Subject: Air-powered balancing arm for heavy panels

We sell handling equipment from a catalogue to small machining and oven-building shops. Many of them still lift cast panels by hand, two people at a time. We want a floor-standing pneumatic balancing arm, a lift-assist manipulator, that lets one person do it. We expect to sell 120 a year and need to buy at 9,000 euros or less.

The panels weigh up to 80 kg. Each has a top rim 33 to 38 mm thick. Two through openings lie right under the rim, 910 mm between centres, 100 wide and 150 high, and the rim's lower edge may carry the weight. Below the openings the back stands 7 mm further forward than the rim's back, and it runs 450 mm down from the rim's edge. The centre of gravity is up to 60 mm in front of the rim's middle. Faces must not be marked. Some shops will later fit another holder, with hand tools.

The rim's edge is 600 mm above the floor on the trolley and up to 1,400 mm on the machines. We need 2.4 m of reach at all those heights, all the way round and without unwinding, at up to 0.5 m/s and with no more than 100 N of hand effort.

Roofs cannot carry anything. Clear height is 3.5 m, the floor is concrete, and the foot may take 600 mm square. The whole machine should stay under 450 kg for the shops' own lifting gear.

There is dry, unoiled air at 0.5 to 0.7 MPa, 800 l/min, on a G1/2 connection, and no electricity. ISO 4414 applies.

Lost air or a burst hose must not drop a panel, and nobody should be able to let go of one in mid-air. When parked, the arm must keep its place against an 80 N sideways push at the load; turning the panel itself may stay free.

# The design

**1. What the panel does to the arm**

The panel weighs 80 × 9.81 = 785 N. At full stretch it hangs 2,940 mm from the column's axis, which gives 2.3 kN·m. The arm's own weight, estimated, adds about 2.1, so column and slew bearings see 4.4 kN·m. The offset centre of gravity adds 785 × 0.06 = 47 N·m that tries to tip the panel off its holder.

**2. Keeping the panel upright**

- A rope balancer on a jib is cheap, but a rope cannot resist 47 N·m, so the panel would tilt.
- A mast with a lifting carriage can. With rollers 400 mm apart, though, 4.4 kN·m puts 11 kN on each set. Even 1% rolling resistance then costs 220 N, over the 100 N of hand effort.
- A parallelogram keeps the holder upright, and its friction acts at 15 mm pin radius against a 1,500 mm arm. I choose this.

Two 80 × 60 × 5 bars, with pivots 170 mm apart, swing from 11.7° below level to 32.9° above. That lifts 1,500 × (0.2026 + 0.5426) = 1,118 mm. A 1,100 mm forearm turns under their tip, and a drop tube brings the fork down to the trolley.

**3. Cancelling the weight within 450 kg**

The empty arm weighs about 100 kg at the bars' tip (estimate), so 180 kg must be balanced. A counterweight on the 400 mm tail would need 180 × 3.75 = 675 kg, and it could not change when the panel is set down. An air cylinder pulls the tail instead.

The worst lever ratio is 3.81, so it must pull 1,766 N × 3.81 = 6.7 kN. With a 32 mm rod, a 125 bore gives 5.7 kN at 0.5 MPa and fails. A 160 bore gives 9.65 kN. Its pin stands 330 mm behind the column's axis, which holds the ratio between 3.67 and 3.81 over the whole lift. One pressure therefore balances within about 30 N at the fork.

**4. Pivots that survive a folded elbow**

With the forearm square to the bars, about 1.7 kN·m twists them. Shared by two bars over needle bearings 47 mm apart, that is 18 kN. With the direct load the worst bearing sees about 21 kN, against a static rating of 55. The needles run directly on 30 mm pins, so the pins are case-hardened 16MnCr5 and ground.

**5. Turning for ever with air on board**

The slew spindle turns in two tapered roller bearings whose cups are 128 mm apart between middles: 4.4 / 0.128 = 34 kN each. Air passes up its bore through a rotary union, so no hose winds up. Tank, filter and valves ride on the turning post.

Elbow and swivel use smaller bearings of the same kind. The elbow stops at 120° each way, which keeps this fork 300 mm off the tank.

**6. Staying where it is parked**

Springs set a floating caliper at slew and elbow; air frees them.

- Slew: 2 × 0.4 × 2,800 N × 0.148 m = 331 N·m
- Elbow: 2 × 0.4 × 1,700 N × 0.110 m = 150 N·m

The swivel has no brake, which saves a third caliper.

**7. Holding the rim without marking it**

The rim rests on two nylon saddles, so its weight is carried by shape. Facings 8 and 15 mm thick match the 7 mm step. A 25 mm cylinder draws each jaw against the rim with 378 mm² × 0.5 MPa = 189 N. Tipping needs 47 / 0.445 = 106 N, so the pair holds more than three times that. A check valve keeps each jaw shut without air.

The fork is clamped to the drop tube's foot by four M8 screws and located by two dowels, so another holder can replace it.

**8. Logic without electricity**

- A blocking valve sits directly on the cylinder's port. It closes on stop or low air and whenever cylinder pressure does not match the chosen balance.
- Two regulators hold the empty and loaded balance, about 0.19 and 0.34 MPa.
- Loaded balance is chosen only when both jaws are home and both saddles feel the rim.
- The jaws open only when cylinder pressure shows that the arm carries little or no load.
- Fuses shut when the loaded fork runs at about 0.7 m/s.

**9. Making 120 a year**

Patterns for castings would be spread over only 120 machines a year, so the price aim points to plate, pipe and hollow section.

| Family | Process | What it asks of the shape |
|---|---|---|
| Flanges, cheeks, gussets, S235 | Laser-cut, welded | Flat pieces; paired pin bores finished in line after welding |
| Bars, forearm, crossbar, fork arms, S355 | Sawn, drilled or mitred | Stock sections with square or mitred ends |
| Housings, spindles, pins | Turned, ground | Welded housings get their bearing seats ground after welding |
| Box and lid | Laser-cut, folded | Four bends each, no welding |
| Saddles and jaws, PA6 | Milled | Simple blocks |

**10. Bought parts and hoses**

Bearings, seals, valves, tank, filter and cylinders are bought. The lift cylinder is built to order: a stock 160 bore has a 40 rod, M36 end and G3/4 ports. That costs money and lead time.

A 16 mm hose feeds the union and the filter, and 12 mm hose feeds the cylinder. One 24 mm bundle carries ten tubes under the lower bar. One leaves it for the elbow brake; the nine for fork and handle go on along the forearm, with slack at each joint.

**11. Assembly**

1. Anchor and level the column.
2. Press the cups into the slew housing, lay in the cones, press in the seal and fit the disc. Lower in the spindle with its post, lock the nut, then fit the rotary union and the caliper.
3. Bolt on the slew unit, then the head.
4. Pin in the bars and the cylinder.
5. Hang the tip bracket with elbow, forearm and swivel.
6. Bolt on the drop tube; clamp on fork and handle.
7. Mount tank, filter and box, run the hoses, set the pressures.

For service, both calipers come out past the disc's rim for new linings. Changing the slew disc means lifting the post.

**12. Check against the brief**

- **80 kg:** met for lifting force, with the balance set to one panel weight at a time; 6.7 of 9.65 kN at 0.5 MPa. At its pivot the upper bar carries 6.7 × 0.4 = 2.7 kN·m on about 20 cm³, so 135 MPa against a yield of 355. Fatigue of the arm's welds isn't shown and must be worked out before release.
- **600 to 1,400 mm:** met; saddles travel from 500 to 1,618 mm unladen. Full-load sag is estimated at 46 mm, and the pads clear the floor by 55 unladen.
- **2.4 m reach:** met; 2.70 m at the top stop, the worst place.
- **All the way round:** met; the slew is endless.
- **3.5 m clear height:** met; 3.18 m with the bars up.
- **600 mm foot:** met; 500 mm.
- **Concrete floor:** open; with the arm over one corner of the foot, the anchor at the opposite corner pulls about 4.4 × 0.311 / (6 × 0.22²) = 4.7 kN, and the shops must tell us their slab's strength and thickness.
- **450 kg:** about 350 kg estimated; to be weighed.
- **0.5 m/s on 800 l/min:** to be tested; it needs about 680 l/min of free air.
- **Dry, unoiled air:** not shown; the makers of valves and cylinders must confirm it.
- **100 N hand effort:** to be tested; geometry takes 30 N, and friction and the damper's drag come on top.
- **80 N when parked:** met by calculation. A push off the middle first turns the panel; at the swivel's axis the slew holds 331 / 2.6 = 127 N and the elbow 150 / 1.1 = 136 N. Lining friction is to be tested.
- **Panel fit:** met at the openings for rims of 33 to 38 mm: jaw, sensor and tube need 105 of the 150 mm height and reach 44 of the 50 mm to the outer side. To hook in, though, the pads dip 445 + 26 − 450 = 21 mm below the panel's foot; whether the trolley's deck and the machines leave room behind the panel has to be asked. Thicker rims need longer jaw tongues and spacers.
- **No marks:** to be tested; nylon carries and clamps the panel.
- **Other holders:** met; four screws and push-in tubes, but a new holder must send the same clamped signals, and balances and threshold valves must be set to its weight.
- **Lost air, burst hose:** missed for the small sensing tube, to be tested for the rest. If that tube breaks, the arm sinks slowly. The logic then reads no load, so the release button would open the jaws and the blocking valve, and the loaded arm would run down at up to 0.7 m/s: both valves that read the cylinder's pressure must sit on its port, without a tube between. Their seat there has to be worked out, and so has the way of the four control tubes that then join them to the box; a break in any of these must leave the jaws and the blocking valve shut.
- **No release in mid-air:** to be tested. Panels under about 15 kg leave the cylinder below the 0.22 MPa that counts as no load, so the release button opens the jaws in mid-air and the arm can sink with the panel. Only pressure is sensed, so a panel hanging with the arm on its lower stop counts as set down. A 450 mm panel is then at most 50 mm up. In both cases it stays hooked: jaws and saddles start at the same height, so even an open jaw stands 78 − 52 = 26 mm up in front of the rim, until the fork is lowered out of a panel that has been set down. The rim can slide up to 50 mm forward onto the jaws' tongues, though, and whether these bear 80 kg must be tried.
- **ISO 4414:** to be assessed. The inlet valve vents the supply, but the tank must be drained at its cock, and then the lift cylinder, which the blocking valve keeps under pressure, through the lowering valve's hand override. The arm sinks meanwhile, and whether the cylinder empties fully has to be tried.
- **9,000 euros:** not costed. Hand-pushed axes, laser-cut plate and stock sections serve it.

Two further weaknesses remain. If 80 kg were lost at once, the air already in the cylinder would throw the fork up, by an estimated 0.2 to 0.4 m. An oil damper beside the lift cylinder, with a valve that shuts at about 0.7 m/s of the fork, must stop it; its size and its seat, for which the shelf is too narrow, have to be worked out, and its drag adds to the hand effort. And the loaded balance is set for one panel weight, so a lighter panel rises while a button is held. One up to 80 × 0.03 / 0.15 = 16 kg lighter can rise even without, as the blocking valve opens from 0.03 MPa under the balance and 80 kg make 0.15; regulator and threshold valve must be set anew for each weight.

The model that follows has neither the moved pressure sensing nor the damper yet, and both hold up its release, as do the fatigue check of the welds and the first trial below. Next:

1. Open the jaws under a hanging 80 kg panel, close above the floor.
2. Move the pressure sensing.
3. Choose the damper, then measure throw and hand effort.

design.py (build123d, millimetres) builds the pieces and their assembly, and ends with product, the parts list, where each made piece names the folder of its shop programs. Its other words: bodies: what moves as one, the first standing still; joins: how the copies of a body hold; joints: a tree, each at 0 in the pose drawn; stops: copies that meet at the end of a range; loops: pins that close a linkage; followers: pushed along until they touch; cables: drawn only; order: each copy with the way it comes from, and how far; show: about six seconds of the product at work; stands: false if it is held, hung or bolted down; mounted: what a wall, door or bench holds; carries: the load of its use; yearly: how many are made in a year; spec: the ratings, loads, sizes and flows of such a product; drives: what moves each axis; tools: tool points with their payload. Part 1 of 5:

FILE: design.py
"""Pneumatic rigid-arm balancer: column, slewing head, parallelogram, forearm, drop tube and two-pad fork."""

import math
from functools import cache

from build123d import *


BASE_TURN, DROOP, ELBOW_TURN, SWIVEL_TURN = 17, 11.5, -66.5, 25.5
# The elbow's stop is cut to suit the tool. A narrow tool gets 150; this fork sweeps 614 round the swivel, and 120 keeps it 300 off the tank
ELBOW_LIMIT = 120  # each way from straight

# Fits and threads
LEAD_IN = 1
EDGE_BREAK = 0.5
WELD_PLAY = 0.2  # on the diameter, between pieces that are plugged together and welded
PILOT_PLAY = 0.1
CONE_PLAY, CUP_GRIP = 0.02, 0.04  # ground bearing seats, g6 and P6: the load turns with each spindle, so the cones slide on and only the cups are pressed
RAW_PLAY = 0.4  # where a welded, cut or unmachined face is one side of the fit
PITCH = {4: 0.7, 5: 0.8, 6: 1, 8: 1.25, 10: 1.5, 12: 1.75, 16: 2}
TAP_DRILL = {4: 3.3, 5: 4.2, 6: 5, 8: 6.8, 10: 8.5, 12: 10.2, 16: 14}
CLEAR = {4: 4.5, 5: 5.5, 6: 6.6, 8: 9, 10: 11, 16: 18}
SINK = {4: 9, 6: 13.4}  # heads of ISO 10642
DRILL_POINT = 140
PORT_D, PORT_PITCH, PORT_DRILL, PORT_L = 20.96, 1.814, 19.25, 10  # ISO 228 G1/2
PILOT_PORT_D, PILOT_PORT_PITCH, PILOT_PORT_L = 9.73, 0.907, 7  # ISO 228 G1/8
TUBE_CORNER = 1.5  # outside corner radius of hollow sections, in wall thicknesses
CAP_T = 3
SUPPLY_HOSE, MAIN_HOSE, RAIL_TUBE = 16, 12, 8  # with bores of 12, 9 and 5.5

# Base and column
BASE_W, BASE_T, BASE_CORNER, BASE_DRAIN_D = 500, 15, 5, 30
ANCHOR_OFFSET, JACK_OFFSET, ANCHOR_H, JACK_L = 220, 140, 85, 50
GUSSET_L, GUSSET_H, GUSSET_T, GUSSET_TOP, GUSSET_TOE, GUSSET_SNIPE = 155, 305, 15, 14, 8, 12
PIPE_D, PIPE_WALL = 159, 8
PIPE_BORE = PIPE_D - 2 * PIPE_WALL
COLUMN_L = 745
INLET_Z = 150  # air inlet on the far side
HAND_HOLE, COLUMN_HAND_Z = 50, 655  # plugged finger holes in column and post, where the hoses are pushed into their fittings
FLANGE_D, FLANGE_T, FLANGE_PCD, FLANGE_BOLTS = 285, 20, 245, 8
FLANGE_Z = BASE_T + COLUMN_L + FLANGE_T

# Tapered roller bearings, ISO 355: bore, outside, width, cup width
SLEW_BEARING, ELBOW_BEARING, SWIVEL_BEARING = (80, 125, 29, 22), (50, 80, 20, 15.5), (40, 68, 19, 14.5)
# Lip seals, DIN 3760: shaft, bore, width
SLEW_SEAL, ELBOW_SEAL, SWIVEL_SEAL = (100, 125, 12), (60, 80, 8), (50, 68, 7)
# Slotted nuts, DIN 981, with tab washers, DIN 5406: thread, pitch, outside, width, washer, keyway width, keyway depth
SLEW_NUT, ELBOW_NUT, SWIVEL_NUT = (75, 2, 98, 13, 1.5, 8, 3.5), (45, 1.5, 65, 10, 1.25, 6, 2.5), (35, 1.5, 52, 8, 1.25, 6, 2.5)
RELIEF_W, SEAT_RELIEF, SEAT_RAMP = 3, 0.5, 2
SLEW_SEAT, ELBOW_SEAT, SWIVEL_SEAT = (bearing[1] - CUP_GRIP for bearing in (SLEW_BEARING, ELBOW_BEARING, SWIVEL_BEARING))

# Slew unit; heights are from the housing's lower end
SLEW_L, SLEW_PILOT_L, SLEW_WAIST_D = 204, 28, 112
SLEW_Z = FLANGE_Z + FLANGE_T - SLEW_PILOT_L
SLEW_LOWER_CUP, SLEW_UPPER_CUP, SLEW_SPINDLE_END = 55, 161, 8
SLEW_NECK_D, SLEW_NECK_L = 90, 82
SLEW_NIPPLE_Z = 100
DISC_T, SLEW_DISC_D, SLEW_DISC_HOLE, SLEW_DISC_PCD, SLEW_DISC_SCREWS, DISC_GAP = 6, 330, 120, 142, 6, 2
UNION_PLATE_D, UNION_PLATE_T, UNION_PLATE_PCD, UNION_HOLE_D, UNION_PIN_R = 142, 5, 134, 25, 36  # it lies in the column flange's turned bore

# Post
FOOT_Z = SLEW_Z + SLEW_L + DISC_T + DISC_GAP
FOOT_RIM, FOOT_L, FOOT_BEVEL = 15, 70, 5
FOOT_SPIGOT_D = 139  # loose in the narrowest pipe; V-blocks line the post up with the foot's rim for welding
POST_Z, POST_TOP = FOOT_Z + FOOT_RIM, 1975
POST_HOSE_Z, POST_HOSE_HOLE, POST_HAND_Z, POST_HAND_TURN = 1470, 25, 1110, 150
HEAD_W, POST_FLANGE_T, HEAD_PLATE_T, HEAD_BOLT_OFFSET, HEAD_CORNER, POST_VENT_D = 230, 20, 15, 92, 6, 60
DOWEL_D, DOWEL_L, DOWEL_X, DOWEL_GRIP = 10, 30, 100, 0.03
DOWEL_TIGHT, DOWEL_FREE = DOWEL_D - DOWEL_GRIP, DOWEL_D + DOWEL_GRIP
SHELF_Z, SHELF_T, SHELF_W, SHELF_REACH, SHELF_ROOT = 1362, 15, 140, 400, 45
RIB_L, RIB_H = 310, 115
CYLINDER_X, CYLINDER_Z = -330, 1435
LUG_W, LUG_R = 124, 32
TANK_LUG_X, TANK_LUG_T, TANK_LUG_H, TANK_LUG_REACH, TANK_LUG_Z = 52, 10, 230, 135, 1670
TANK_SCREW_Y, TANK_SCREW_PITCH = -120, 180
SADDLE_W, SADDLE_T, SADDLE_ROOT = 180, 20, 45  # seats of the control box

# Head and parallelogram
HEAD_Z = POST_TOP + POST_FLANGE_T
CHEEK_Z, HEAD_TOP, CHEEK_W, CHEEK_T, CHEEK_GAP = HEAD_Z + HEAD_PLATE_T, 2500, 200, 12, 90
PIVOT_Z, BAR_GAP, BAR_L, TAIL_L, BAR_END = 2320, 170, 1500, 400, 35
BRIDGE_Z, BRIDGE_T, BRIDGE_PITCH = 2470, 25, 62
BAR_W, BAR_H, BAR_WALL = 80, 60, 5
PIN_SIZE, PIN_L, PIN_TAP = 30, CHEEK_GAP + 2 * CHEEK_T, 20
PIN_D, PIN_BORE = PIN_SIZE - 0.01, PIN_SIZE + 0.02  # h6 in G7
PIN_CAP_D, PIN_CAP_T = 36, 4
BOSS_D, BOSS_L = 48, 86
# With the elbow square and the full load, the arm's twist puts 21 kN on the worst needle bearing; its static rating is 55 kN
NEEDLE_D, NEEDLE_W, BOSS_SEAL_W, SLEEVE_BORE = 40, 30, 4, 32  # NK 30/30 and its seal, packed with grease for life
BOSS_BORE = NEEDLE_D - 0.02  # M7
THRUST_T, THRUST_PLAY = 1.75, 0.2
TAIL_BOSS_D, TAIL_BOSS_L = 42, 38
TAIL_SLOT_D, TAIL_SLOT_PITCH = 50, 20  # the rod eye's slot is three overlapping holes from a core drill, as the bar is longer than the mill
TAIL_STAY_X, TAIL_STAY_L, STAY_D, STAY_TAP = -295, 76, 20, 20
STAY_HOLE = STAY_D + 0.25  # the tail's stay is screwed to the near wall and then welded in this hole of the far one
BAR_CLIP_X = (405, 1180)

# Tip bracket; heights are from its upper pin
TIP_W, TIP_H, TIP_SHOULDER, TIP_R, TIP_STAY_Z = 124, 283, 78, 36, (-88, -250)
WEB_T, WEB_X = 6, 50

# Elbow; heights are from the face under the tip bracket
DISH_T, RECESS = 15, 5  # all flanges of elbow and swivel
ELBOW_FLANGE_D, ELBOW_PCD, ELBOW_BOLTS = 185, 164, 6
ELBOW_D, ELBOW_BOTTOM, ELBOW_HUB_Z, ELBOW_DISC_D = 95, -103, -107, 255
ELBOW_PILOT_D, ELBOW_PILOT_L, ELBOW_WAIST_D, ELBOW_UPPER_CUP, ELBOW_LOWER_CUP = 88, 4, 72, -33, -74
ELBOW_HUB_D, ELBOW_COLLAR_D, ELBOW_DISC_HOLE, ELBOW_SPINDLE_TOP = 70, 76, 90, 2  # the hub lies on the spindle's collar
HUB_BEVEL, HUB_SEAT_PROUD = 4, 3  # the hub's upper weld fills the bevel and rises to the top of the seat
SPIGOT_D, SPIGOT_PLAY, SPIGOT_L = 40, 0.25, 10
ELBOW_NIPPLE_Z, ELBOW_NIPPLE_TURN = -53, 150
ELBOW_PEG_R, PEG_D, PEG_H, PEG_FOOT_D, PEG_FOOT_H, PEG_HOLE, PEG_SLEEVE_D = 70, 20, 32, 34, 10, 16, 40  # end stop
FOREARM_TOP = ELBOW_HUB_Z - 2 * DISH_T - DISC_T
FOREARM_L, FOREARM_W, FOREARM_WALL, FOREARM_HEEL, FOREARM_NOSE = 1100, 60, 8, 35, 30  # EN 10210 hollow section
FOREARM_CLIP_X, FOREARM_CLIP_TURN = (15, 450, 870), (0, 0, 30)
LEVEL_L = 40  # screws that jack the flanges apart for the shims that set the forearm level and the drop tube plumb

# Floating brake calipers; x is outward from the linings, heights are from the middle of the disc
SLEW_CALIPER_TURN, ELBOW_CALIPER_TURN, SLEW_PAD_R, ELBOW_PAD_R = 97, 90, 148, 110
CARRIER_Z, CARRIER_T, CARRIER_W, CARRIER_START, CARRIER_SLOT, CALIPER_END = 30, 20, 100, -26, 27, 50
CARRIER_ROOT, SLEW_NECK_W = 32, 32  # from the axis to where a carrier's neck begins, and that neck's width at the slew
STOP_FACE_L = 30  # where the peg's sleeve meets the elbow's carrier
CALIPER_W, CALIPER_PLATE_T, CALIPER_PLATE_START = 90, 15, -40
BUSH_BORE, BUSH_D, BUSH_OVERSIZE, SLIDE_PLAY = 20, 23, 0.04, 0.1  # ISO 3547 wrapped bushes with a PTFE lining
ANVIL_NOSE, ANVIL_THROAT, ANVIL_BOTTOM, ANVIL_TOP, ANVIL_SCREW, ANVIL_SINK_D, ANVIL_SINK = -16, 20, -15, 25, (32, 31), 17.5, 13
LINING_D, LINING_T, LINING_SEAT, LINING_GAP = 28, 4, 2, 1.5
BRAKE_STROKE = 2 * LINING_GAP
PLUNGER_BORE, PLUNGER_PLAY, PLUNGER_FOOT_D, PLUNGER_FOOT_H, PLUNGER_THREAD, PLUNGER_STUD, PLUNGER_NECK_D = 25, 0.1, 32, 10, 10, 14, 7.5
# Springs set the brakes and 0.4 MPa frees them. At a friction of 0.4 they hold 330 and 150 N m, over 100 N at the outstretched fork
SLEW_BRAKE, ELBOW_BRAKE = (100, 110, 55, 2800), (80, 88, 40, 1700)  # bore, outside, height, spring force in N
BRAKE_PCD, BRAKE_SCREWS = 56, 4

# Swivel, packed with grease for life; heights are from the face under the forearm's end plate
SWIVEL_FLANGE_D, SWIVEL_PCD, SWIVEL_BOLTS, SWIVEL_D, SWIVEL_BOTTOM, SWIVEL_HUB_Z = 135, 115, 6, 80, -62, -65
SWIVEL_PILOT_D, SWIVEL_PILOT_L, SWIVEL_WAIST_D, SWIVEL_UPPER_CUP, SWIVEL_LOWER_CUP, SWIVEL_SPINDLE_TOP = 74, 3, 61, -28, -35, 3
DOG_R, DOG_D, DOG_H, DOG_THREAD, DOG_STUD, DOG_NECK_D, TOMMY_D, TOMMY_Z = 55, 25, 32, 12, 15, 9.4, 6, 24  # end stops
SWIVEL_LIMIT = 180 - 2 * math.degrees(math.asin(DOG_D / 2 / DOG_R))

# Drop tube and fork; heights are from the middle of the crossbar
DROP_W, DROP_WALL, DROP_L, DROP_TIE_Z, DROP_TIE_X = 60, 5, 1070, (460, 725, 955), -10
DROP_UNION_Z, FORK_UNION_Y, FORK_TIE_Y, ARM_CLIP_X = 130, 115, -380, 105
CROSSBAR_CLIP_Y = (220, 400)
FORK_DOWEL_D, FORK_DOWEL_L, FORK_DOWEL_Y, FORK_DOWEL_PLAY = 6, 20, 50, 0.2
CLAMP_W, CLAMP_H, CLAMP_BACK_T, CLAMP_FRONT_T, CLAMP_SCREW = 165, 85, 12, 8, (70, 30)
CROSSBAR_X, FORK_TUBE, FORK_WALL, PAD_PITCH, PAD_X = 83, 40, 4, 910, 320
STUB_L = CROSSBAR_X - FORK_TUBE / 2 - CLAMP_BACK_T
KNEE_L, KNEE_T, KNEE_TOE, KNEE_SNIPE = 48, 5, 3, 6
PAD_W, PAD_WALL, PAD_TOP, PAD_BOTTOM = 50, 4, 270, -280
ARM_L = PAD_X - PAD_W - CROSSBAR_X
UPPER_FACING, LOWER_FACING = (217, 100, 8, 3, 40), (-85, 390, 15, 4, 122)  # middle, length, thickness, rows of screws, their pitch
FACING_SCREW_Y, FACING_FLOOR, FACING_SINK_D = 16, 3.5, 8
HOOK_Z, HOOK_L, HOOK_R = 138, 40, 8
SADDLE_TOP, RAMP_H, RAMP_ANGLE = 27, 3, 30  # the top lies 1.8 above the jaw's tongue
RAMP_L = RAMP_H / math.tan(math.radians(RAMP_ANGLE))
JAW_T, JAW_H, JAW_GAP, JAW_SCREW, JAW_SINK_D, JAW_SINK = 22, 78, 0.5, (12.5, 5), 11, 3.5
JAW_SLEEVE_D, JAW_SLEEVE_BORE, JAW_SLEEVE_HOLE = 8, 6.2, 8.2  # steel sleeves take the screws' preload off the nylon
GRIP_W, GRIP_R, GRIP_L, GRIP_BORE, GRIP_STROKE, GRIP_PLATE_T, GRIP_PLAY = 40, 6.5, 85, 25, 50, 12, 0.4
GRIP_SCREW, HOOK_SCREW_X = 14, (9, 31)
GRIP_PORTS, GRIP_PORT_HOLE = [(0, 0), (0, -16)], 11  # in the grip cylinder's rear face: cap end, which opens the jaw, and rod end, which shuts it
GRIP_WINDOW = GRIP_W + GRIP_PLAY
TONGUE_W, TONGUE_T, TONGUE_L, TONGUE_PLAY = 16, 5, 92, 1  # bridges the gap between the saddle and the open jaw, and its tail works the clamp valve
CLAMP_VALVE_Y, CLAMP_VALVE_THREAD = 23, 8  # in the pad bar's back, in line with the tongue
TONGUE_NOTCH_W, TONGUE_NOTCH_H, TONGUE_NOTCH_R = 22, 6, 3

# Handle
HANDLE_Z, HANDLE_PLATE_W, HANDLE_PLATE_T, HANDLE_SCREW = 240, 94, 10, 35
STEM_W, STEM_WALL, STEM_L, STEM_TIE_Z = 30, 4, 246, 148
LOOP_X, LOOP_TILT, LOOP_W, LOOP_H, LOOP_R, LOOP_D, LOOP_WALL = -268, 27, 410, 270, 35, 22, 2.5
PANEL_X, PANEL_W, PANEL_T = 120, 76, 3
BUTTON_HOLE, BUTTON_PITCH, BUTTONS = 22.5, 40, 4  # IEC 60947-5 mounting holes
POD_W, POD_L, POD_H, POD_Y, POD_SCREW = 72, 184, 62, 10, (28, 84)

# Lift cylinder; heights are from its lower pin
BORE, BARREL_D, ROD_D, CYLINDER_W, CYLINDER_R, TIE_OFFSET, TIE_D = 160, 168, 32, 185, 18, 75, 12
EAR_Z, BARREL_Z, BARREL_TOP, FRONT_CAP_TOP, NOSE_TOP = 40, 100, 440, 476, 525
PISTON_T, ROD_L, CAP_SPIGOT = 40, 402, 8
ROD_THREAD, ROD_THREAD_L, ROD_NUT_T, ROD_SHOWS = 27, 54, 13.5, 16
EYE_L, EYE_D, EYE_W = 110, 70, 37  # ISO 12240-4, M27 x 2
REAR_PORT_Z, FRONT_PORT_Z = 72, 462
PISTON_TO_EYE = ROD_L + ROD_SHOWS + EYE_L


def droop_at(piston_top):
    """The bars' angle below level with the piston's upper face at that height."""
    behind, below, length = -CYLINDER_X, PIVOT_Z - CYLINDER_Z, piston_top + PISTON_TO_EYE
    span = math.hypot(behind, below)
    return math.degrees(math.acos((TAIL_L**2 + span**2 - length**2) / (2 * TAIL_L * span)) - math.atan2(below, behind))


# The cylinder's cushioned ends are the lift's stops. The lower one leaves 55 under the pad bars, of which the arm's sag at full load takes 46
LIFT_DOWN, LIFT_UP = droop_at(BARREL_TOP), -droop_at(BARREL_Z + PISTON_T)
MOUNT_W, MOUNT_H, MOUNT_T, MOUNT_SCREW_Y, MOUNT_LOW, MOUNT_HIGH = 70, 125, 8, 22, 72, 160  # regulator bracket

# Air tank, filter and control box
TANK_D, TANK_Y, TANK_Z, TANK_SHELL, TANK_DOME, TANK_WALL, TANK_PORT_PITCH, TANK_BOSS = 185, -230, 1680, 372, 30, 3, 100, 8
RELIEF_TURN, RELIEF_Z, RAIL_TURN, RAIL_Z = 130, 140, 145, -50
FILTER_X, FILTER_Y, FILTER_Z, FILTER_PITCH, FILTER_SCREW = 110, -82, 1740, 64, 35
BOX_W, BOX_H, BOX_D, BOX_Y, BOX_Z, SHEET_T, BEND_R = 310, 380, 145, 100, 1648, 1.5, 1.5
BOX_SCREW = (70, 150)
LID_D, LID_PLAY, LID_SCREW_X, LID_SCREW_Z, CLINCH_HOLE = 25, 1, 100, 133, 5.4
GAUGE_HOLE, GAUGE_Y = 52, 40
VENT_W, VENT_H, VENT_Y, VENT_Z = 66, 76, -140, 75
GLAND_X, GLAND_Z, GLAND_HOLE, EXHAUST_X, EXHAUST_HOLE = 50, 70, 32.5, 20, 22
TUBE_HOLE, BRAKE_TUBE_X, SIDE_TUBE_Y = 16, -90, (-20, 20, 60, 100, 140)
PLATE_W, PLATE_H, PLATE_T, STANDOFF_H, STANDOFF_HOLE, STANDOFF_AT = 270, 300, 5, 12, 7.1, (124, 140)
ROW_PITCH, VALVE_PITCH, VALVES_A_ROW, JUNCTION_PITCH, JUNCTIONS_A_ROW, VALVE_SCREW = 68, 34, 7, 55, 4, 26  # two rows of valves with the junction blocks between them
SETTER_X, MANIFOLD_X = (-85, -15), 70  # the row above them
BUNDLE_D, CLIP_LIFT, CLIP_THREAD = 24, 19, 4
FORK_SLEEVE_D, FORK_CLIP_LIFT, TIE_W, TIE_T = 8, 10, 4.8, 1.2

# Hole patterns
CORNERS = [(1, 1), (-1, 1), (-1, -1), (1, -1)]
SIDES = (-1, 1)


def around(pcd, count, start=0):
    """Points on a pitch circle."""
    return [(pcd / 2 * math.cos(a), pcd / 2 * math.sin(a)) for a in (math.radians(start + 360 * k / count) for k in range(count))]


def corners(x, y):
    return [(sx * x, sy * y) for sx, sy in CORNERS]


def row(count, pitch):
    return [(k - (count - 1) / 2) * pitch for k in range(count)]


ANCHORS = corners(ANCHOR_OFFSET, ANCHOR_OFFSET) + around(2 * ANCHOR_OFFSET, 4)
JACKS = [(JACK_OFFSET, -ANCHOR_OFFSET), (ANCHOR_OFFSET, JACK_OFFSET), (-JACK_OFFSET, ANCHOR_OFFSET), (-ANCHOR_OFFSET, -JACK_OFFSET)]
FLANGE_HOLES = around(FLANGE_PCD, FLANGE_BOLTS)
DISC_HOLES = around(SLEW_DISC_PCD, SLEW_DISC_SCREWS)
UNION_PLATE_HOLES, UNION_PIN = around(UNION_PLATE_PCD, 4, 45), (UNION_PIN_R, 0)
HEAD_HOLES, DOWELS = corners(HEAD_BOLT_OFFSET, HEAD_BOLT_OFFSET), around(2 * DOWEL_X, 2)
BRIDGE_X = row(3, BRIDGE_PITCH)
ELBOW_HOLES = around(ELBOW_PCD, ELBOW_BOLTS)
ELBOW_PEG = around(2 * ELBOW_PEG_R, 1, ELBOW_CALIPER_TURN + 180)[0]
SWIVEL_HOLES = around(SWIVEL_PCD, SWIVEL_BOLTS, 240)[:-1]  # the sixth would lie under the forearm
TOOL_HOLES = around(SWIVEL_PCD, SWIVEL_BOLTS, 30)
HOUSING_DOG, SPINDLE_DOG = (-DOG_R, 0), (DOG_R, 0)
ELBOW_JACKS, SWIVEL_JACKS = around(ELBOW_PCD, 2, 90), around(SWIVEL_PCD, 2, 90)
ANVIL_HOLES = [(ANVIL_SCREW[0], s * ANVIL_SCREW[1]) for s in SIDES]
BRAKE_HOLES = around(BRAKE_PCD, BRAKE_SCREWS)
TANK_HOLES = [(TANK_SCREW_Y, z) for z in row(2, TANK_SCREW_PITCH)]
FILTER_HOLES = [(FILTER_Y, FILTER_Z - TANK_LUG_Z + s * FILTER_SCREW) for s in SIDES]
MOUNT_LOW_HOLES, MOUNT_HIGH_HOLES = ([(s * MOUNT_SCREW_Y, z) for s in SIDES] for z in (MOUNT_LOW, MOUNT_HIGH))
BUTTON_HOLES = [(0, POD_Y + y) for y in row(BUTTONS, BUTTON_PITCH)]
POD_HOLES = [(x, POD_Y + y) for x, y in corners(*POD_SCREW)]
GRIP_HOLES = [(s * GRIP_SCREW, s * GRIP_SCREW) for s in SIDES]
JAW_HOLES = [(s * JAW_SCREW[0], JAW_SCREW[1]) for s in SIDES]
FORK_DOWELS = around(2 * FORK_DOWEL_Y, 2)
LOW_ROW, JUNCTION_ROW, HIGH_ROW, TOP_ROW = row(4, ROW_PITCH)
VALVES = [(x, y) for y in (LOW_ROW, HIGH_ROW) for x in row(VALVES_A_ROW, VALVE_PITCH)]
BRAKE_AT, EITHER_AT, LOSS_AT, PRESSED_AT, WEIGHING_AT, INTERLOCK_AT, GRIP_AT = VALVES[:VALVES_A_ROW]
BOTH_AT, MEMORY_AT, START_AT, STOP_AT, SELECTOR_AT, GATE_AT, THRESHOLD_AT = VALVES[VALVES_A_ROW:]
JUNCTIONS, SETTERS, MANIFOLD = [(x, JUNCTION_ROW) for x in row(JUNCTIONS_A_ROW, JUNCTION_PITCH)], [(x, TOP_ROW) for x in SETTER_X], (MANIFOLD_X, TOP_ROW)
VALVE_HOLES = [(x, y + s * VALVE_SCREW) for x, y in [*VALVES, *JUNCTIONS, *SETTERS, MANIFOLD] for s in SIDES]


def facing_holes(facing):
    """Across the pad bar and up from the facing's middle."""
    return [(s * FACING_SCREW_Y, y) for y in row(*facing[3:]) for s in SIDES]


# Which way a piece's z looks
UP, DOWN = Rot(0, 0, 0), Rot(180, 0, 0)
NEAR, FAR = Rot(90, 0, 0), Rot(-90, 0, 0)
FRONT, BACK = Plane.YZ.location, Plane(origin=(0, 0, 0), x_dir=(0, -1, 0), z_dir=(-1, 0, 0)).location
ON_FLOOR = (Align.CENTER, Align.CENTER, Align.MIN)
HANGING = (Align.CENTER, Align.CENTER, Align.MAX)


# ---------------------------------------------------------------- sketches and cutters that several pieces share


def contour(section):
    """Radius and height round a turned section, given as (diameter, height) or (diameter, height, chamfer)."""
    spots, points = [Vector(d / 2, z) for d, z, *_ in section], []
    for k, (spot, corner) in enumerate(zip(spots, section)):
        sides = (spots[k - 1], spots[(k + 1) % len(spots)])
        points += [spot + (side - spot).normalized() * corner[2] for side in sides] if len(corner) > 2 else [spot]
    return [(p.X, p.Y) for p in points]


def half_section(section):
    with BuildSketch(Plane.XZ) as sketch:
        with BuildLine():
            Polyline(contour(section), close=True)
        make_face()
    return sketch.sketch


def ring_section(outside, bore, low, high, chamfer=0):
    edge = (chamfer,) if chamfer else ()
    return [(bore, low, *edge), (outside, low, *edge), (outside, high, *edge), (bore, high, *edge)]


def outline(points, plane=Plane.XY):
    with BuildSketch(plane) as sketch:
        with BuildLine():
            Polyline(points, close=True)
        make_face()
    return sketch.sketch


def hollow_section(width, height, wall, plane=Plane.XY):
    with BuildSketch(plane) as sketch:
        RectangleRounded(width, height, TUBE_CORNER * wall)
        RectangleRounded(width - 2 * wall, height - 2 * wall, (TUBE_CORNER - 1) * wall, mode=Mode.SUBTRACT)
    return sketch.sketch


def hexagon(across_flats, z=0):
    with BuildSketch(Plane.XY.offset(z)) as sketch:
        RegularPolygon(across_flats / 2, 6, major_radius=False)
    return sketch.sketch


def round_top(half_width, shoulder, bottom, radius):
    """A plate that rises from its bottom to a shoulder and tapers to a round top about the origin."""
    turn = math.atan2(shoulder, half_width) + math.acos(radius / math.hypot(half_width, shoulder))
    x, y = radius * math.cos(turn), radius * math.sin(turn)
    with BuildSketch() as sketch:
        with BuildLine():
            Polyline((-x, y), (-half_width, shoulder), (-half_width, bottom), (half_width, bottom), (half_width, shoulder), (x, y))
            ThreePointArc((x, y), (0, radius), (-x, y))
        make_face()
    return sketch.sketch


def channel(width, depth, plane):
    """The section of a sheet folded to a U, open toward +y."""
    with BuildSketch(plane) as sketch:
        RectangleRounded(width, 2 * depth + 20, BEND_R + SHEET_T, align=(Align.CENTER, Align.MIN))
        with Locations((0, SHEET_T)):
            RectangleRounded(width - 2 * SHEET_T, 2 * depth, BEND_R, align=(Align.CENTER, Align.MIN), mode=Mode.SUBTRACT)
        Rectangle(width, depth, align=(Align.CENTER, Align.MIN), mode=Mode.INTERSECT)
    return sketch.sketch


def drilled_depth(d, thread_depth):
    return thread_depth + 3 * PITCH[d]


@cache
def tapped_hole(d, depth):
    """A blind thread and the core hole under it, from z = 0 downward."""
    core, floor = TAP_DRILL[d], drilled_depth(d, depth)
    point = core / 2 / math.tan(math.radians(DRILL_POINT / 2))
    with BuildPart() as hole:
        revolve(half_section([(0, 0), (d, 0), (d, -depth), (core, -depth), (core, -floor), (0, -floor - point)]), Axis.Z)
    return hole.part


def undercut(nut):
    return nut[0] - 1.5 * nut[1]


def spindle_seats(bearing, nut, shoulder, far_cone, end):
    """A spindle's outside from the first bearing's shoulder to the threaded end: two seats, a relieved waist, an undercut and the thread."""
    seat, width, way = bearing[0] - CONE_PLAY, bearing[2], math.copysign(1, end - shoulder)
    thread, root = nut[0], undercut(nut)
    first, second, step = shoulder + way * width, far_cone - way * width, far_cone - way * RELIEF_W
    waist = [(seat, first), (seat - SEAT_RELIEF, first + way * SEAT_RAMP), (seat - SEAT_RELIEF, second - way * SEAT_RAMP), (seat, second)]
    return [(seat, shoulder), *waist, (seat, step, EDGE_BREAK), (root, step), (root, step + way * RELIEF_W), (thread, step + way * RELIEF_W), (thread, end, nut[1] * 0.75)]


def keyway_length(nut):
    return nut[3] + nut[4] + nut[5] + 4


def keyway(nut, end):
    """The tab washer's keyway on the +x side, open at the spindle's end."""
    with BuildPart() as cutter:
        with BuildSketch(Plane.YZ.offset(nut[0] / 2 - nut[6])):
            with Locations((0, end)):
                SlotOverall(2 * keyway_length(nut), nut[5], rotation=90)
        extrude(amount=3 * nut[6])
    return cutter.part


# ---------------------------------------------------------------- base and column


def make_base_plate():
    with BuildPart() as part:
        with BuildSketch():
            RectangleRounded(BASE_W, BASE_W, BASE_CORNER)
        extrude(amount=BASE_T)
        Hole(BASE_DRAIN_D / 2)
        with Locations(*ANCHORS):
            Hole(CLEAR[16] / 2)
        with Locations(*JACKS):
            Hole(16 / 2)
    return part.part


def make_base_gusset():
    with BuildPart() as part:
        extrude(outline([(GUSSET_SNIPE, 0), (GUSSET_L, 0), (GUSSET_L, GUSSET_TOE), (GUSSET_TOP, GUSSET_H), (0, GUSSET_H), (0, GUSSET_SNIPE)]), GUSSET_T)
    return part.part


COLUMN_HAND = Pos(0, PIPE_D / 2, COLUMN_HAND_Z - BASE_T) * FAR


def make_column():
    with BuildPart() as part:
        revolve(half_section(ring_section(PIPE_D, PIPE_BORE, 0, COLUMN_L)), Axis.Z)
        with Locations(Pos(0, PIPE_D / 2, INLET_Z - BASE_T) * FAR):
            Hole(PORT_D / 2, 2 * PIPE_WALL)  # G1/2 inlet
        with Locations(COLUMN_HAND):
            Hole(HAND_HOLE / 2, 2 * PIPE_WALL)
    return part.part


FLANGE_BEVEL = 4  # takes the inner weld, which is dressed flush
COLUMN_FLANGE = [(PIPE_BORE, 0, FLANGE_BEVEL), (FLANGE_D, 0), (FLANGE_D, FLANGE_T), (PIPE_BORE, FLANGE_T, LEAD_IN)]


def make_column_flange():
    with BuildPart() as part:
        revolve(half_section(COLUMN_FLANGE), Axis.Z)
        with Locations(*FLANGE_HOLES):
            Hole(CLEAR[16] / 2)
    return part.part


# ---------------------------------------------------------------- slew unit

SLEW_HOUSING = [
    (SLEW_SEAT, 0, EDGE_BREAK), (PIPE_BORE - RAW_PLAY, 0, LEAD_IN), (PIPE_BORE - RAW_PLAY, SLEW_PILOT_L), (PIPE_D, SLEW_PILOT_L),
    (PIPE_D, SLEW_L, EDGE_BREAK), (SLEW_SEAT, SLEW_L, LEAD_IN), (SLEW_SEAT, SLEW_UPPER_CUP), (SLEW_WAIST_D, SLEW_UPPER_CUP),
    (SLEW_WAIST_D, SLEW_LOWER_CUP), (SLEW_SEAT, SLEW_LOWER_CUP)]
DISC_TAP, UNION_TAP = 14, 10


def make_slew_housing():
    with BuildPart() as part:
        revolve(half_section(SLEW_HOUSING), Axis.Z)
        with Locations(*[Pos(x, y, SLEW_L) for x, y in DISC_HOLES]):
            add(tapped_hole(6, DISC_TAP), mode=Mode.SUBTRACT)
        with Locations(*[Pos(x, y, 0) * DOWN for x, y in UNION_PLATE_HOLES]):
            add(tapped_hole(4, UNION_TAP), mode=Mode.SUBTRACT)
        with Locations(Pos(0, PIPE_D / 2, SLEW_NIPPLE_Z) * FAR):
            Hole(8 / 2, (PIPE_D - SLEW_WAIST_D) / 2 + 2)  # grease nipple
    return part.part


SLEW_SHOULDER, SLEW_NUT_FACE = SLEW_UPPER_CUP + SLEW_BEARING[2], SLEW_LOWER_CUP - SLEW_BEARING[2]
SLEW_COLLAR_TOP = FOOT_Z - SLEW_Z
SLEW_SPINDLE_TOP = SLEW_COLLAR_TOP + SLEW_NECK_L
UNION_THREAD_L, SPINDLE_PORTS = 16, [Pos(0, 0, SLEW_SPINDLE_END) * DOWN, Pos(0, 0, SLEW_SPINDLE_TOP)]
SLEW_SPINDLE = [
    (PORT_DRILL, SLEW_SPINDLE_TOP), (SLEW_NECK_D - PILOT_PLAY, SLEW_SPINDLE_TOP, LEAD_IN), (SLEW_NECK_D - PILOT_PLAY, SLEW_COLLAR_TOP),
    (SLEW_SEAL[0], SLEW_COLLAR_TOP, EDGE_BREAK), (SLEW_SEAL[0], SLEW_SHOULDER, LEAD_IN),
    *spindle_seats(SLEW_BEARING, SLEW_NUT, SLEW_SHOULDER, SLEW_NUT_FACE, SLEW_SPINDLE_END), (PORT_DRILL, SLEW_SPINDLE_END)]


def make_slew_spindle():
    with BuildPart() as part:
        revolve(half_section(SLEW_SPINDLE), Axis.Z)
        with Locations(*SPINDLE_PORTS):
            Hole(PORT_D / 2, UNION_THREAD_L)  # the bore carries the air: G1/2 for the rotary union below and for the hose's fitting above
        add(keyway(SLEW_NUT, SLEW_SPINDLE_END), mode=Mode.SUBTRACT)
    return part.part


def make_slew_disc():
    with BuildPart() as part:
        revolve(half_section(ring_section(SLEW_DISC_D, SLEW_DISC_HOLE, 0, DISC_T)), Axis.Z)
        with Locations(*[(x, y, DISC_T) for x, y in DISC_HOLES]):
            CounterSinkHole(CLEAR[6] / 2, SINK[6] / 2, counter_sink_angle=90)
    return part.part


def make_union_plate():
    with BuildPart() as part:
        revolve(half_section(ring_section(UNION_PLATE_D, UNION_HOLE_D, 0, UNION_PLATE_T)), Axis.Z)
        with Locations(*UNION_PLATE_HOLES):
            Hole(CLEAR[4] / 2)
        with Locations(UNION_PIN):
            Hole(6 / 2)
    return part.part


# ---------------------------------------------------------------- post

POST_FOOT = [(SLEW_NECK_D, 0, LEAD_IN), (PIPE_D, 0, EDGE_BREAK), (PIPE_D, FOOT_RIM, FOOT_BEVEL), (FOOT_SPIGOT_D, FOOT_RIM),
    (FOOT_SPIGOT_D, FOOT_L, LEAD_IN), (SLEW_NECK_D, FOOT_L, LEAD_IN)]


def make_post_foot():
    with BuildPart() as part:
        revolve(half_section(POST_FOOT), Axis.Z)
    return part.part


POST_HAND = Rot(0, 0, POST_HAND_TURN) * Pos(PIPE_D / 2, 0, POST_HAND_Z - POST_Z) * FRONT


def make_post():
    with BuildPart() as part:
        revolve(half_section(ring_section(PIPE_D, PIPE_BORE, 0, POST_TOP - POST_Z)), Axis.Z)
        with Locations(Pos(PIPE_D / 2, 0, POST_HOSE_Z - POST_Z) * FRONT):
            Hole(POST_HOSE_HOLE / 2, 2 * PIPE_WALL)
        with Locations(POST_HAND):
            Hole(HAND_HOLE / 2, 2 * PIPE_WALL)
    return part.part


def make_post_flange():
    with BuildPart() as part:
        with BuildSketch():
            RectangleRounded(HEAD_W, HEAD_W, HEAD_CORNER)
        extrude(amount=POST_FLANGE_T)
        Hole(POST_VENT_D / 2)
        with Locations(*HEAD_HOLES):
            Hole(CLEAR[16] / 2)
        with Locations(*DOWELS):
            Hole(DOWEL_TIGHT / 2)
    return part.part


def make_shelf():
    with BuildPart() as part:
        with BuildSketch():
            with Locations((-SHELF_REACH, 0)):
                RectangleRounded(SHELF_REACH - SHELF_ROOT, SHELF_W, 2, align=(Align.MIN, Align.CENTER))
            Circle(PIPE_D / 2, mode=Mode.SUBTRACT)
        extrude(amount=SHELF_T)
    return part.part


def make_shelf_rib():
    with BuildPart() as part:
        extrude(outline([(-GUSSET_SNIPE, 0), (-RIB_L, 0), (-RIB_L, -GUSSET_TOE / 2), (-GUSSET_TOE / 2, -RIB_H), (0, -RIB_H), (0, -GUSSET_SNIPE)]), GUSSET_T)
    return part.part


LUG_H = CYLINDER_Z - SHELF_Z - SHELF_T


def make_cylinder_lug():
    with BuildPart() as part:
        extrude(round_top(LUG_W / 2, GUSSET_TOE / 2 - LUG_H, -LUG_H, LUG_R), CHEEK_T)
        with Locations((0, 0, CHEEK_T)):
            CounterSinkHole(PIN_BORE / 2, PIN_BORE / 2 + EDGE_BREAK, counter_sink_angle=90)
    return part.part


TANK_LUG_ROOT = math.sqrt((PIPE_D / 2) ** 2 - TANK_LUG_X**2)


def make_tank_lug():
    with BuildPart() as part:
        with BuildSketch():
            with Locations((-TANK_LUG_REACH, 0)):
                Rectangle(TANK_LUG_REACH - TANK_LUG_ROOT, TANK_LUG_H, align=(Align.MIN, Align.CENTER))
        extrude(amount=TANK_LUG_T)
        fillet(part.edges().filter_by(Axis.Z).group_by(Axis.X)[0], HEAD_CORNER)
        with Locations(*TANK_HOLES):
            Hole(8 / 2)
        with Locations(*FILTER_HOLES):
            Hole(6 / 2)
    return part.part


SADDLE_TAP = 20


def make_box_seat():
    with BuildPart() as part:
        with BuildSketch():
            with Locations((0, SADDLE_ROOT)):
                RectangleRounded(SADDLE_W, BOX_Y - SADDLE_ROOT, HEAD_CORNER, align=(Align.CENTER, Align.MIN))
            Circle(PIPE_D / 2, mode=Mode.SUBTRACT)
        extrude(amount=SADDLE_T)
        with Locations(*[Pos(s * BOX_SCREW[0], BOX_Y, SADDLE_T / 2) * FAR for s in SIDES]):
            add(tapped_hole(8, SADDLE_TAP), mode=Mode.SUBTRACT)
    return part.part


# ---------------------------------------------------------------- brake calipers


def carrier(pad_radius, seat_d, flank):
    """The fork that a caliper floats in, welded to a tube of that diameter. The flank is one side of its neck, measured from the tube's axis."""
    with BuildPart() as part:
        with BuildSketch():
            with Locations((CARRIER_START, 0)):
                RectangleRounded(CALIPER_END - CARRIER_START, CARRIER_W, HEAD_CORNER, align=(Align.MIN, Align.CENTER))
            with Locations((-pad_radius, 0)):
                Polygon(*[(x, -y) for x, y in flank], *reversed(flank), align=None)
                Circle(seat_d / 2, mode=Mode.SUBTRACT)
            with Locations((CALIPER_END, 0)):
                SlotCenterToCenter(2 * CALIPER_END, CARRIER_SLOT, mode=Mode.SUBTRACT)
        extrude(amount=CARRIER_T)
        with Locations(*ANVIL_HOLES):
            Hole(BUSH_D / 2)
    return part.part


def make_slew_carrier():
    return carrier(SLEW_PAD_R, PIPE_D, [(x, SLEW_NECK_W / 2) for x in (CARRIER_ROOT, SLEW_PAD_R)])


def make_elbow_carrier():
    """The two horns on its neck are the elbow's end stops; their faces lie square to the peg's path."""
    root, tip = (Vector(ELBOW_PEG_R + s * STOP_FACE_L / 2, -PEG_SLEEVE_D / 2).rotate(Axis.Z, 180 - ELBOW_LIMIT) for s in SIDES)
    return carrier(ELBOW_PAD_R, ELBOW_D, [(CARRIER_ROOT, root.Y), (root.X, root.Y), (tip.X, tip.Y), (ELBOW_PAD_R, CARRIER_W / 2)])


CALIPER_PLATE_Z = CARRIER_Z + CARRIER_T
GUIDE_SLEEVE_L = CALIPER_PLATE_Z - ANVIL_TOP
CALIPER_SLEEVE = [(CLEAR[10], 0), (BUSH_BORE - SLIDE_PLAY, 0, EDGE_BREAK), (BUSH_BORE - SLIDE_PLAY, GUIDE_SLEEVE_L, EDGE_BREAK), (CLEAR[10], GUIDE_SLEEVE_L)]
ANVIL_FACE = -DISC_T / 2 - LINING_GAP - LINING_T + LINING_SEAT
LINING_SEAT_D = LINING_D + 0.25


def make_caliper_plate():
    """Carries the brake cylinder and guides the plunger; it lies on the carrier while the brake is off."""
    with BuildPart() as part:
        with BuildSketch():
            with Locations((CALIPER_PLATE_START, 0)):
                RectangleRounded(CALIPER_END - CALIPER_PLATE_START, CALIPER_W, BASE_CORNER, align=(Align.MIN, Align.CENTER))
        extrude(amount=CALIPER_PLATE_T)
        Hole(PLUNGER_BORE / 2)
        with Locations(*[Pos(x, y, 0) * DOWN for x, y in BRAKE_HOLES]):
            CounterSinkHole(CLEAR[6] / 2, SINK[6] / 2, counter_sink_angle=90)
        with Locations(*ANVIL_HOLES):
            Hole(10 / 2)
    return part.part


def make_caliper_sleeve():
    """Clamped between plate and anvil; it slides in the carrier's bush and takes the braking force there."""
    with BuildPart() as part:
        revolve(half_section(CALIPER_SLEEVE), Axis.Z)
    return part.part


def make_caliper_anvil():
    with BuildPart() as part:
        side = [(ANVIL_NOSE, ANVIL_BOTTOM), (CALIPER_END, ANVIL_BOTTOM), (CALIPER_END, ANVIL_TOP), (ANVIL_THROAT, ANVIL_TOP), (ANVIL_THROAT, ANVIL_FACE), (ANVIL_NOSE, ANVIL_FACE)]
        extrude(outline(side, Plane.XZ), CALIPER_W / 2, both=True)
        with Locations((0, 0, ANVIL_FACE)):
            Hole(LINING_SEAT_D / 2, LINING_SEAT)
        with Locations(*[Pos(x, y, ANVIL_BOTTOM) * DOWN for x, y in ANVIL_HOLES]):
            CounterBoreHole(CLEAR[10] / 2, ANVIL_SINK_D / 2, ANVIL_SINK)
    return part.part


PLUNGER_LOW, PLUNGER_TOP = -ANVIL_FACE, CALIPER_PLATE_Z + CALIPER_PLATE_T
BRAKE_PLUNGER = [
    (0, PLUNGER_LOW + LINING_SEAT), (LINING_SEAT_D, PLUNGER_LOW + LINING_SEAT), (LINING_SEAT_D, PLUNGER_LOW), (PLUNGER_FOOT_D, PLUNGER_LOW),
    (PLUNGER_FOOT_D, PLUNGER_LOW + PLUNGER_FOOT_H, LEAD_IN), (PLUNGER_BORE - PLUNGER_PLAY, PLUNGER_LOW + PLUNGER_FOOT_H),
    (PLUNGER_BORE - PLUNGER_PLAY, PLUNGER_TOP, LEAD_IN), (PLUNGER_NECK_D, PLUNGER_TOP), (PLUNGER_NECK_D, PLUNGER_TOP + RELIEF_W), (PLUNGER_THREAD, PLUNGER_TOP + RELIEF_W),
    (PLUNGER_THREAD, PLUNGER_TOP + PLUNGER_STUD, LEAD_IN), (0, PLUNGER_TOP + PLUNGER_STUD)]


def make_brake_plunger():
    with BuildPart() as part:
        revolve(half_section(BRAKE_PLUNGER), Axis.Z)
    return part.part


# ---------------------------------------------------------------- head and parallelogram

PIVOTS = [(0, 0), (0, -BAR_GAP)]
BRIDGE_HOLES = [(x, BRIDGE_Z + BRIDGE_T / 2 - PIVOT_Z) for x in BRIDGE_X]
BRIDGE_TAP = 22


def make_head_plate():
    with BuildPart() as part:
        with BuildSketch():
            RectangleRounded(HEAD_W, HEAD_W, HEAD_CORNER)
        extrude(amount=HEAD_PLATE_T)
        with Locations(*HEAD_HOLES):
            Hole(CLEAR[16] / 2)
        with Locations(*DOWELS):
            Hole(DOWEL_FREE / 2)
    return part.part


def make_cheek():
    with BuildPart() as part:
        with BuildSketch():
            with Locations((0, CHEEK_Z - PIVOT_Z)):
                Rectangle(CHEEK_W, HEAD_TOP - CHEEK_Z, align=(Align.CENTER, Align.MIN))
        extrude(amount=CHEEK_T)
        fillet(part.edges().filter_by(Axis.Z).group_by(Axis.Y)[-1], BASE_CORNER)
        with Locations(*[(x, y, CHEEK_T) for x, y in PIVOTS]):
            CounterSinkHole(PIN_BORE / 2, PIN_BORE / 2 + EDGE_BREAK, counter_sink_angle=90)
        with Locations(*BRIDGE_HOLES):
            Hole(CLEAR[10] / 2)
    return part.part


def make_bridge():
    with BuildPart() as part:
        Box(CHEEK_W, CHEEK_GAP, BRIDGE_T, align=ON_FLOOR)
        with Locations(*[Pos(x, s * CHEEK_GAP / 2, BRIDGE_T / 2) * look for x in BRIDGE_X for s, look in zip(SIDES, (NEAR, FAR))]):
            add(tapped_hole(10, BRIDGE_TAP), mode=Mode.SUBTRACT)
    return part.part


PIVOT_PIN = [(0, 0), (PIN_D, 0, LEAD_IN), (PIN_D, PIN_L, LEAD_IN), (0, PIN_L)]
PIN_CAP = [(CLEAR[10], 0), (PIN_CAP_D, 0), (PIN_CAP_D, PIN_CAP_T, LEAD_IN), (CLEAR[10], PIN_CAP_T)]
BAR_BOSS = ring_section(BOSS_D - WELD_PLAY, BOSS_BORE, 0, BOSS_L, EDGE_BREAK)
TAIL_BOSS = ring_section(TAIL_BOSS_D - WELD_PLAY, PIN_BORE, 0, TAIL_BOSS_L, EDGE_BREAK)
SLEEVE_L = BOSS_L - 2 * (NEEDLE_W + BOSS_SEAL_W + EDGE_BREAK)
BEARING_SLEEVE = ring_section(NEEDLE_D - WELD_PLAY, SLEEVE_BORE, 0, SLEEVE_L)
THRUST_WASHER = ring_section(BOSS_D - 1, PIN_SIZE + THRUST_PLAY, 0, THRUST_T)


def make_pivot_pin():
    with BuildPart() as part:
        revolve(half_section(PIVOT_PIN), Axis.Z)
        with Locations(Pos(0, 0, PIN_L), DOWN):
            add(tapped_hole(10, PIN_TAP), mode=Mode.SUBTRACT)
    return part.part


def make_pin_cap():
    with BuildPart() as part:
        revolve(half_section(PIN_CAP), Axis.Z)
    return part.part


def make_bar_boss():
    with BuildPart() as part:
        revolve(half_section(BAR_BOSS), Axis.Z)
    return part.part


def make_tail_boss():
    with BuildPart() as part:
        revolve(half_section(TAIL_BOSS), Axis.Z)
    return part.part


def make_bearing_sleeve():
    with BuildPart() as part:
        revolve(half_section(BEARING_SLEEVE), Axis.Z)
    return part.part


def make_thrust_washer():
    with BuildPart() as part:
        revolve(half_section(THRUST_WASHER), Axis.Z)
    return part.part


def stay_section(length):
    return [(0, 0), (STAY_D, 0, EDGE_BREAK), (STAY_D, length, EDGE_BREAK), (0, length)]


def stay(length, *ends):
    """A round spacer, tapped at those ends."""
    with BuildPart() as part:
        revolve(half_section(stay_section(length)), Axis.Z)
        with Locations(*ends):
            add(tapped_hole(10, STAY_TAP), mode=Mode.SUBTRACT)
    return part.part


def make_tail_stay():
    return stay(TAIL_STAY_L, DOWN)


def make_tip_stay():
    return stay(CHEEK_GAP, Pos(0, 0, CHEEK_GAP), DOWN)


TAIL_END, BAR_STUB = -TAIL_L - BAR_END, BAR_END - CAP_T
TAIL_SLOT = [Pos(x - TAIL_L, 0, BAR_H / 2) for x in row(3, TAIL_SLOT_PITCH)]


def make_upper_bar():
    with BuildPart() as part:
        extrude(hollow_section(BAR_W, BAR_H, BAR_WALL, Plane.YZ.offset(TAIL_END)), BAR_L + BAR_STUB - TAIL_END)
        with Locations(NEAR, Pos(BAR_L, 0, 0) * NEAR):
            Hole(BOSS_D / 2)
        with Locations(Pos(-TAIL_L, 0, 0) * NEAR):
            Hole(TAIL_BOSS_D / 2)
        with Locations(Pos(TAIL_STAY_X, BAR_W / 2, 0) * FAR):
            CounterBoreHole(CLEAR[10] / 2, STAY_HOLE / 2, 2 * BAR_WALL)
        with Locations(*TAIL_SLOT):
            Hole(TAIL_SLOT_D / 2)  # fork for the rod eye
    return part.part

def make_lower_bar():
    with BuildPart() as part:
        extrude(hollow_section(BAR_W, BAR_H, BAR_WALL, Plane.YZ.offset(-BAR_STUB)), BAR_L + 2 * BAR_STUB)
        with Locations(NEAR, Pos(BAR_L, 0, 0) * NEAR):
            Hole(BOSS_D / 2)
        with Locations(*[Pos(x, 0, -BAR_H / 2) * DOWN for x in BAR_CLIP_X]):
            Hole(CLIP_THREAD / 2, 2 * BAR_WALL)
    return part.part


def tube_cap(width, height, wall):
    """Lies on the sawn end of a hollow section; the seam round it is dressed flush."""
    with BuildPart() as part:
        with BuildSketch():
            RectangleRounded(width, height, TUBE_CORNER * wall)
        extrude(amount=CAP_T)
    return part.part


def make_bar_cap():
    return tube_cap(BAR_W, BAR_H, BAR_WALL)


# ---------------------------------------------------------------- tip bracket and elbow


def make_tip_plate():
    with BuildPart() as part:
        extrude(round_top(TIP_W / 2, -TIP_SHOULDER, -TIP_H, TIP_R), CHEEK_T)
        with Locations(*[(x, y, CHEEK_T) for x, y in PIVOTS]):
            CounterSinkHole(PIN_BORE / 2, PIN_BORE / 2 + EDGE_BREAK, counter_sink_angle=90)
        with Locations(*[(0, z) for z in TIP_STAY_Z]):
            Hole(CLEAR[10] / 2)
    return part.part


def make_tip_web():
    with BuildPart() as part:
        Box(CHEEK_GAP, TIP_H - TIP_SHOULDER, WEB_T, align=(Align.CENTER, Align.MIN, Align.MIN))
    return part.part


def recessed_section(outside, recess_d):
    return [(0, RECESS), (recess_d, RECESS), (recess_d, 0, EDGE_BREAK), (outside, 0), (outside, DISH_T), (0, DISH_T)]


TIP_BASE = recessed_section(ELBOW_FLANGE_D, ELBOW_PILOT_D)


def make_tip_base():
    with BuildPart() as part:
        revolve(half_section(TIP_BASE), Axis.Z)
        with Locations(*ELBOW_HOLES):
            Hole(CLEAR[8] / 2)
    return part.part


ELBOW_HOUSING = [
    (ELBOW_SEAT, ELBOW_BOTTOM, LEAD_IN), (ELBOW_D, ELBOW_BOTTOM, EDGE_BREAK), (ELBOW_D, -DISH_T), (ELBOW_PILOT_D - PILOT_PLAY, -DISH_T),
    (ELBOW_PILOT_D - PILOT_PLAY, ELBOW_PILOT_L, EDGE_BREAK), (ELBOW_SEAT, ELBOW_PILOT_L, LEAD_IN), (ELBOW_SEAT, ELBOW_UPPER_CUP),
    (ELBOW_WAIST_D, ELBOW_UPPER_CUP), (ELBOW_WAIST_D, ELBOW_LOWER_CUP), (ELBOW_SEAT, ELBOW_LOWER_CUP)]


def make_elbow_housing():
    with BuildPart() as part:
        revolve(half_section(ELBOW_HOUSING), Axis.Z)
        with Locations(Pos(ELBOW_D / 2, 0, ELBOW_NIPPLE_Z) * FRONT):
            Hole(8 / 2, (ELBOW_D - ELBOW_WAIST_D) / 2 + 2)  # grease nipple
    return part.part


ELBOW_FLANGE = [(ELBOW_PILOT_D, 0, EDGE_BREAK), (ELBOW_FLANGE_D, 0), (ELBOW_FLANGE_D, DISH_T), (ELBOW_PILOT_D, DISH_T)]
ELBOW_HUB = [(ELBOW_HUB_D, 0, EDGE_BREAK), (ELBOW_FLANGE_D, 0), (ELBOW_FLANGE_D, DISH_T), (ELBOW_HUB_D, DISH_T, HUB_BEVEL)]


def make_elbow_flange():
    with BuildPart() as part:
        revolve(half_section(ELBOW_FLANGE), Axis.Z)
        with Locations(*ELBOW_HOLES):
            Hole(CLEAR[8] / 2)
    return part.part


def make_elbow_hub():
    with BuildPart() as part:
        revolve(half_section(ELBOW_HUB), Axis.Z)
        with Locations(*ELBOW_HOLES):
            Hole(CLEAR[8] / 2)
        with Locations(ELBOW_PEG):
            Hole(PEG_HOLE / 2)
    return part.part


PEG = [
    (0, -SPIGOT_L), (PEG_HOLE - WELD_PLAY, -SPIGOT_L, LEAD_IN), (PEG_HOLE - WELD_PLAY, 0), (PEG_FOOT_D, 0), (PEG_FOOT_D, PEG_FOOT_H, EDGE_BREAK),
    (PEG_D - PILOT_PLAY, PEG_FOOT_H), (PEG_D - PILOT_PLAY, PEG_H, LEAD_IN), (0, PEG_H)]


def make_elbow_peg():
    with BuildPart() as part:
        revolve(half_section(PEG), Axis.Z)
    return part.part


ELBOW_SHOULDER, ELBOW_NUT_FACE = ELBOW_LOWER_CUP - ELBOW_BEARING[2], ELBOW_UPPER_CUP + ELBOW_BEARING[2]
ELBOW_COLLAR_TOP, HUB_SEAT_TOP = ELBOW_HUB_Z - DISH_T, ELBOW_HUB_Z + HUB_SEAT_PROUD
ELBOW_SPIGOT_Z = ELBOW_COLLAR_TOP - DISC_T + EDGE_BREAK
ELBOW_SPINDLE = [
    (0, ELBOW_SPIGOT_Z - SPIGOT_L), (SPIGOT_D - SPIGOT_PLAY, ELBOW_SPIGOT_Z - SPIGOT_L, LEAD_IN), (SPIGOT_D - SPIGOT_PLAY, ELBOW_SPIGOT_Z),
    (ELBOW_COLLAR_D, ELBOW_SPIGOT_Z, EDGE_BREAK), (ELBOW_COLLAR_D, ELBOW_COLLAR_TOP), (ELBOW_HUB_D - PILOT_PLAY, ELBOW_COLLAR_TOP),
    (ELBOW_HUB_D - PILOT_PLAY, HUB_SEAT_TOP, EDGE_BREAK), (ELBOW_SEAL[0], HUB_SEAT_TOP), (ELBOW_SEAL[0], ELBOW_SHOULDER, LEAD_IN),
    *spindle_seats(ELBOW_BEARING, ELBOW_NUT, ELBOW_SHOULDER, ELBOW_NUT_FACE, ELBOW_SPINDLE_TOP), (0, ELBOW_SPINDLE_TOP)]


def make_elbow_spindle():
    with BuildPart() as part:
        revolve(half_section(ELBOW_SPINDLE), Axis.Z)
        add(keyway(ELBOW_NUT, ELBOW_SPINDLE_TOP), mode=Mode.SUBTRACT)
    return part.part


def make_elbow_disc():
    with BuildPart() as part:
        revolve(half_section(ring_section(ELBOW_DISC_D, ELBOW_DISC_HOLE, 0, DISC_T)), Axis.Z)
        with Locations(*ELBOW_HOLES):
            Hole(CLEAR[8] / 2)
    return part.part


# ---------------------------------------------------------------- forearm and swivel


def make_forearm_plate():
    with BuildPart() as part:
        revolve(half_section(ring_section(ELBOW_FLANGE_D, SPIGOT_D, 0, DISH_T)), Axis.Z)
        with Locations(*ELBOW_HOLES, *ELBOW_JACKS):
            Hole(8 / 2)
    return part.part


def make_forearm():
    with BuildPart() as part:
        extrude(hollow_section(FOREARM_W, FOREARM_W, FOREARM_WALL, Plane.YZ.offset(CAP_T - FOREARM_HEEL)), FOREARM_HEEL + FOREARM_L + FOREARM_NOSE - 2 * CAP_T)
        with Locations(*[Pos(x, 0, -FOREARM_W / 2) * DOWN for x in FOREARM_CLIP_X]):
            Hole(CLIP_THREAD / 2, 2 * FOREARM_WALL)
    return part.part


def make_forearm_cap():
    return tube_cap(FOREARM_W, FOREARM_W, FOREARM_WALL)


END_PLATE = recessed_section(SWIVEL_FLANGE_D, SWIVEL_PILOT_D)


def make_end_plate():
    with BuildPart() as part:
        revolve(half_section(END_PLATE), Axis.Z)
        with Locations(*SWIVEL_HOLES):
            Hole(CLEAR[8] / 2)
        with Locations(*SWIVEL_JACKS):
            Hole(8 / 2)
    return part.part


SWIVEL_HOUSING = [
    (SWIVEL_SEAT, SWIVEL_BOTTOM, LEAD_IN), (SWIVEL_D, SWIVEL_BOTTOM, EDGE_BREAK), (SWIVEL_D, -DISH_T, LEAD_IN), (SWIVEL_FLANGE_D, -DISH_T, EDGE_BREAK),
    (SWIVEL_FLANGE_D, 0, EDGE_BREAK), (SWIVEL_PILOT_D - PILOT_PLAY, 0), (SWIVEL_PILOT_D - PILOT_PLAY, SWIVEL_PILOT_L, EDGE_BREAK),
    (SWIVEL_SEAT, SWIVEL_PILOT_L, LEAD_IN), (SWIVEL_SEAT, SWIVEL_UPPER_CUP), (SWIVEL_WAIST_D, SWIVEL_UPPER_CUP),
    (SWIVEL_WAIST_D, SWIVEL_LOWER_CUP), (SWIVEL_SEAT, SWIVEL_LOWER_CUP)]
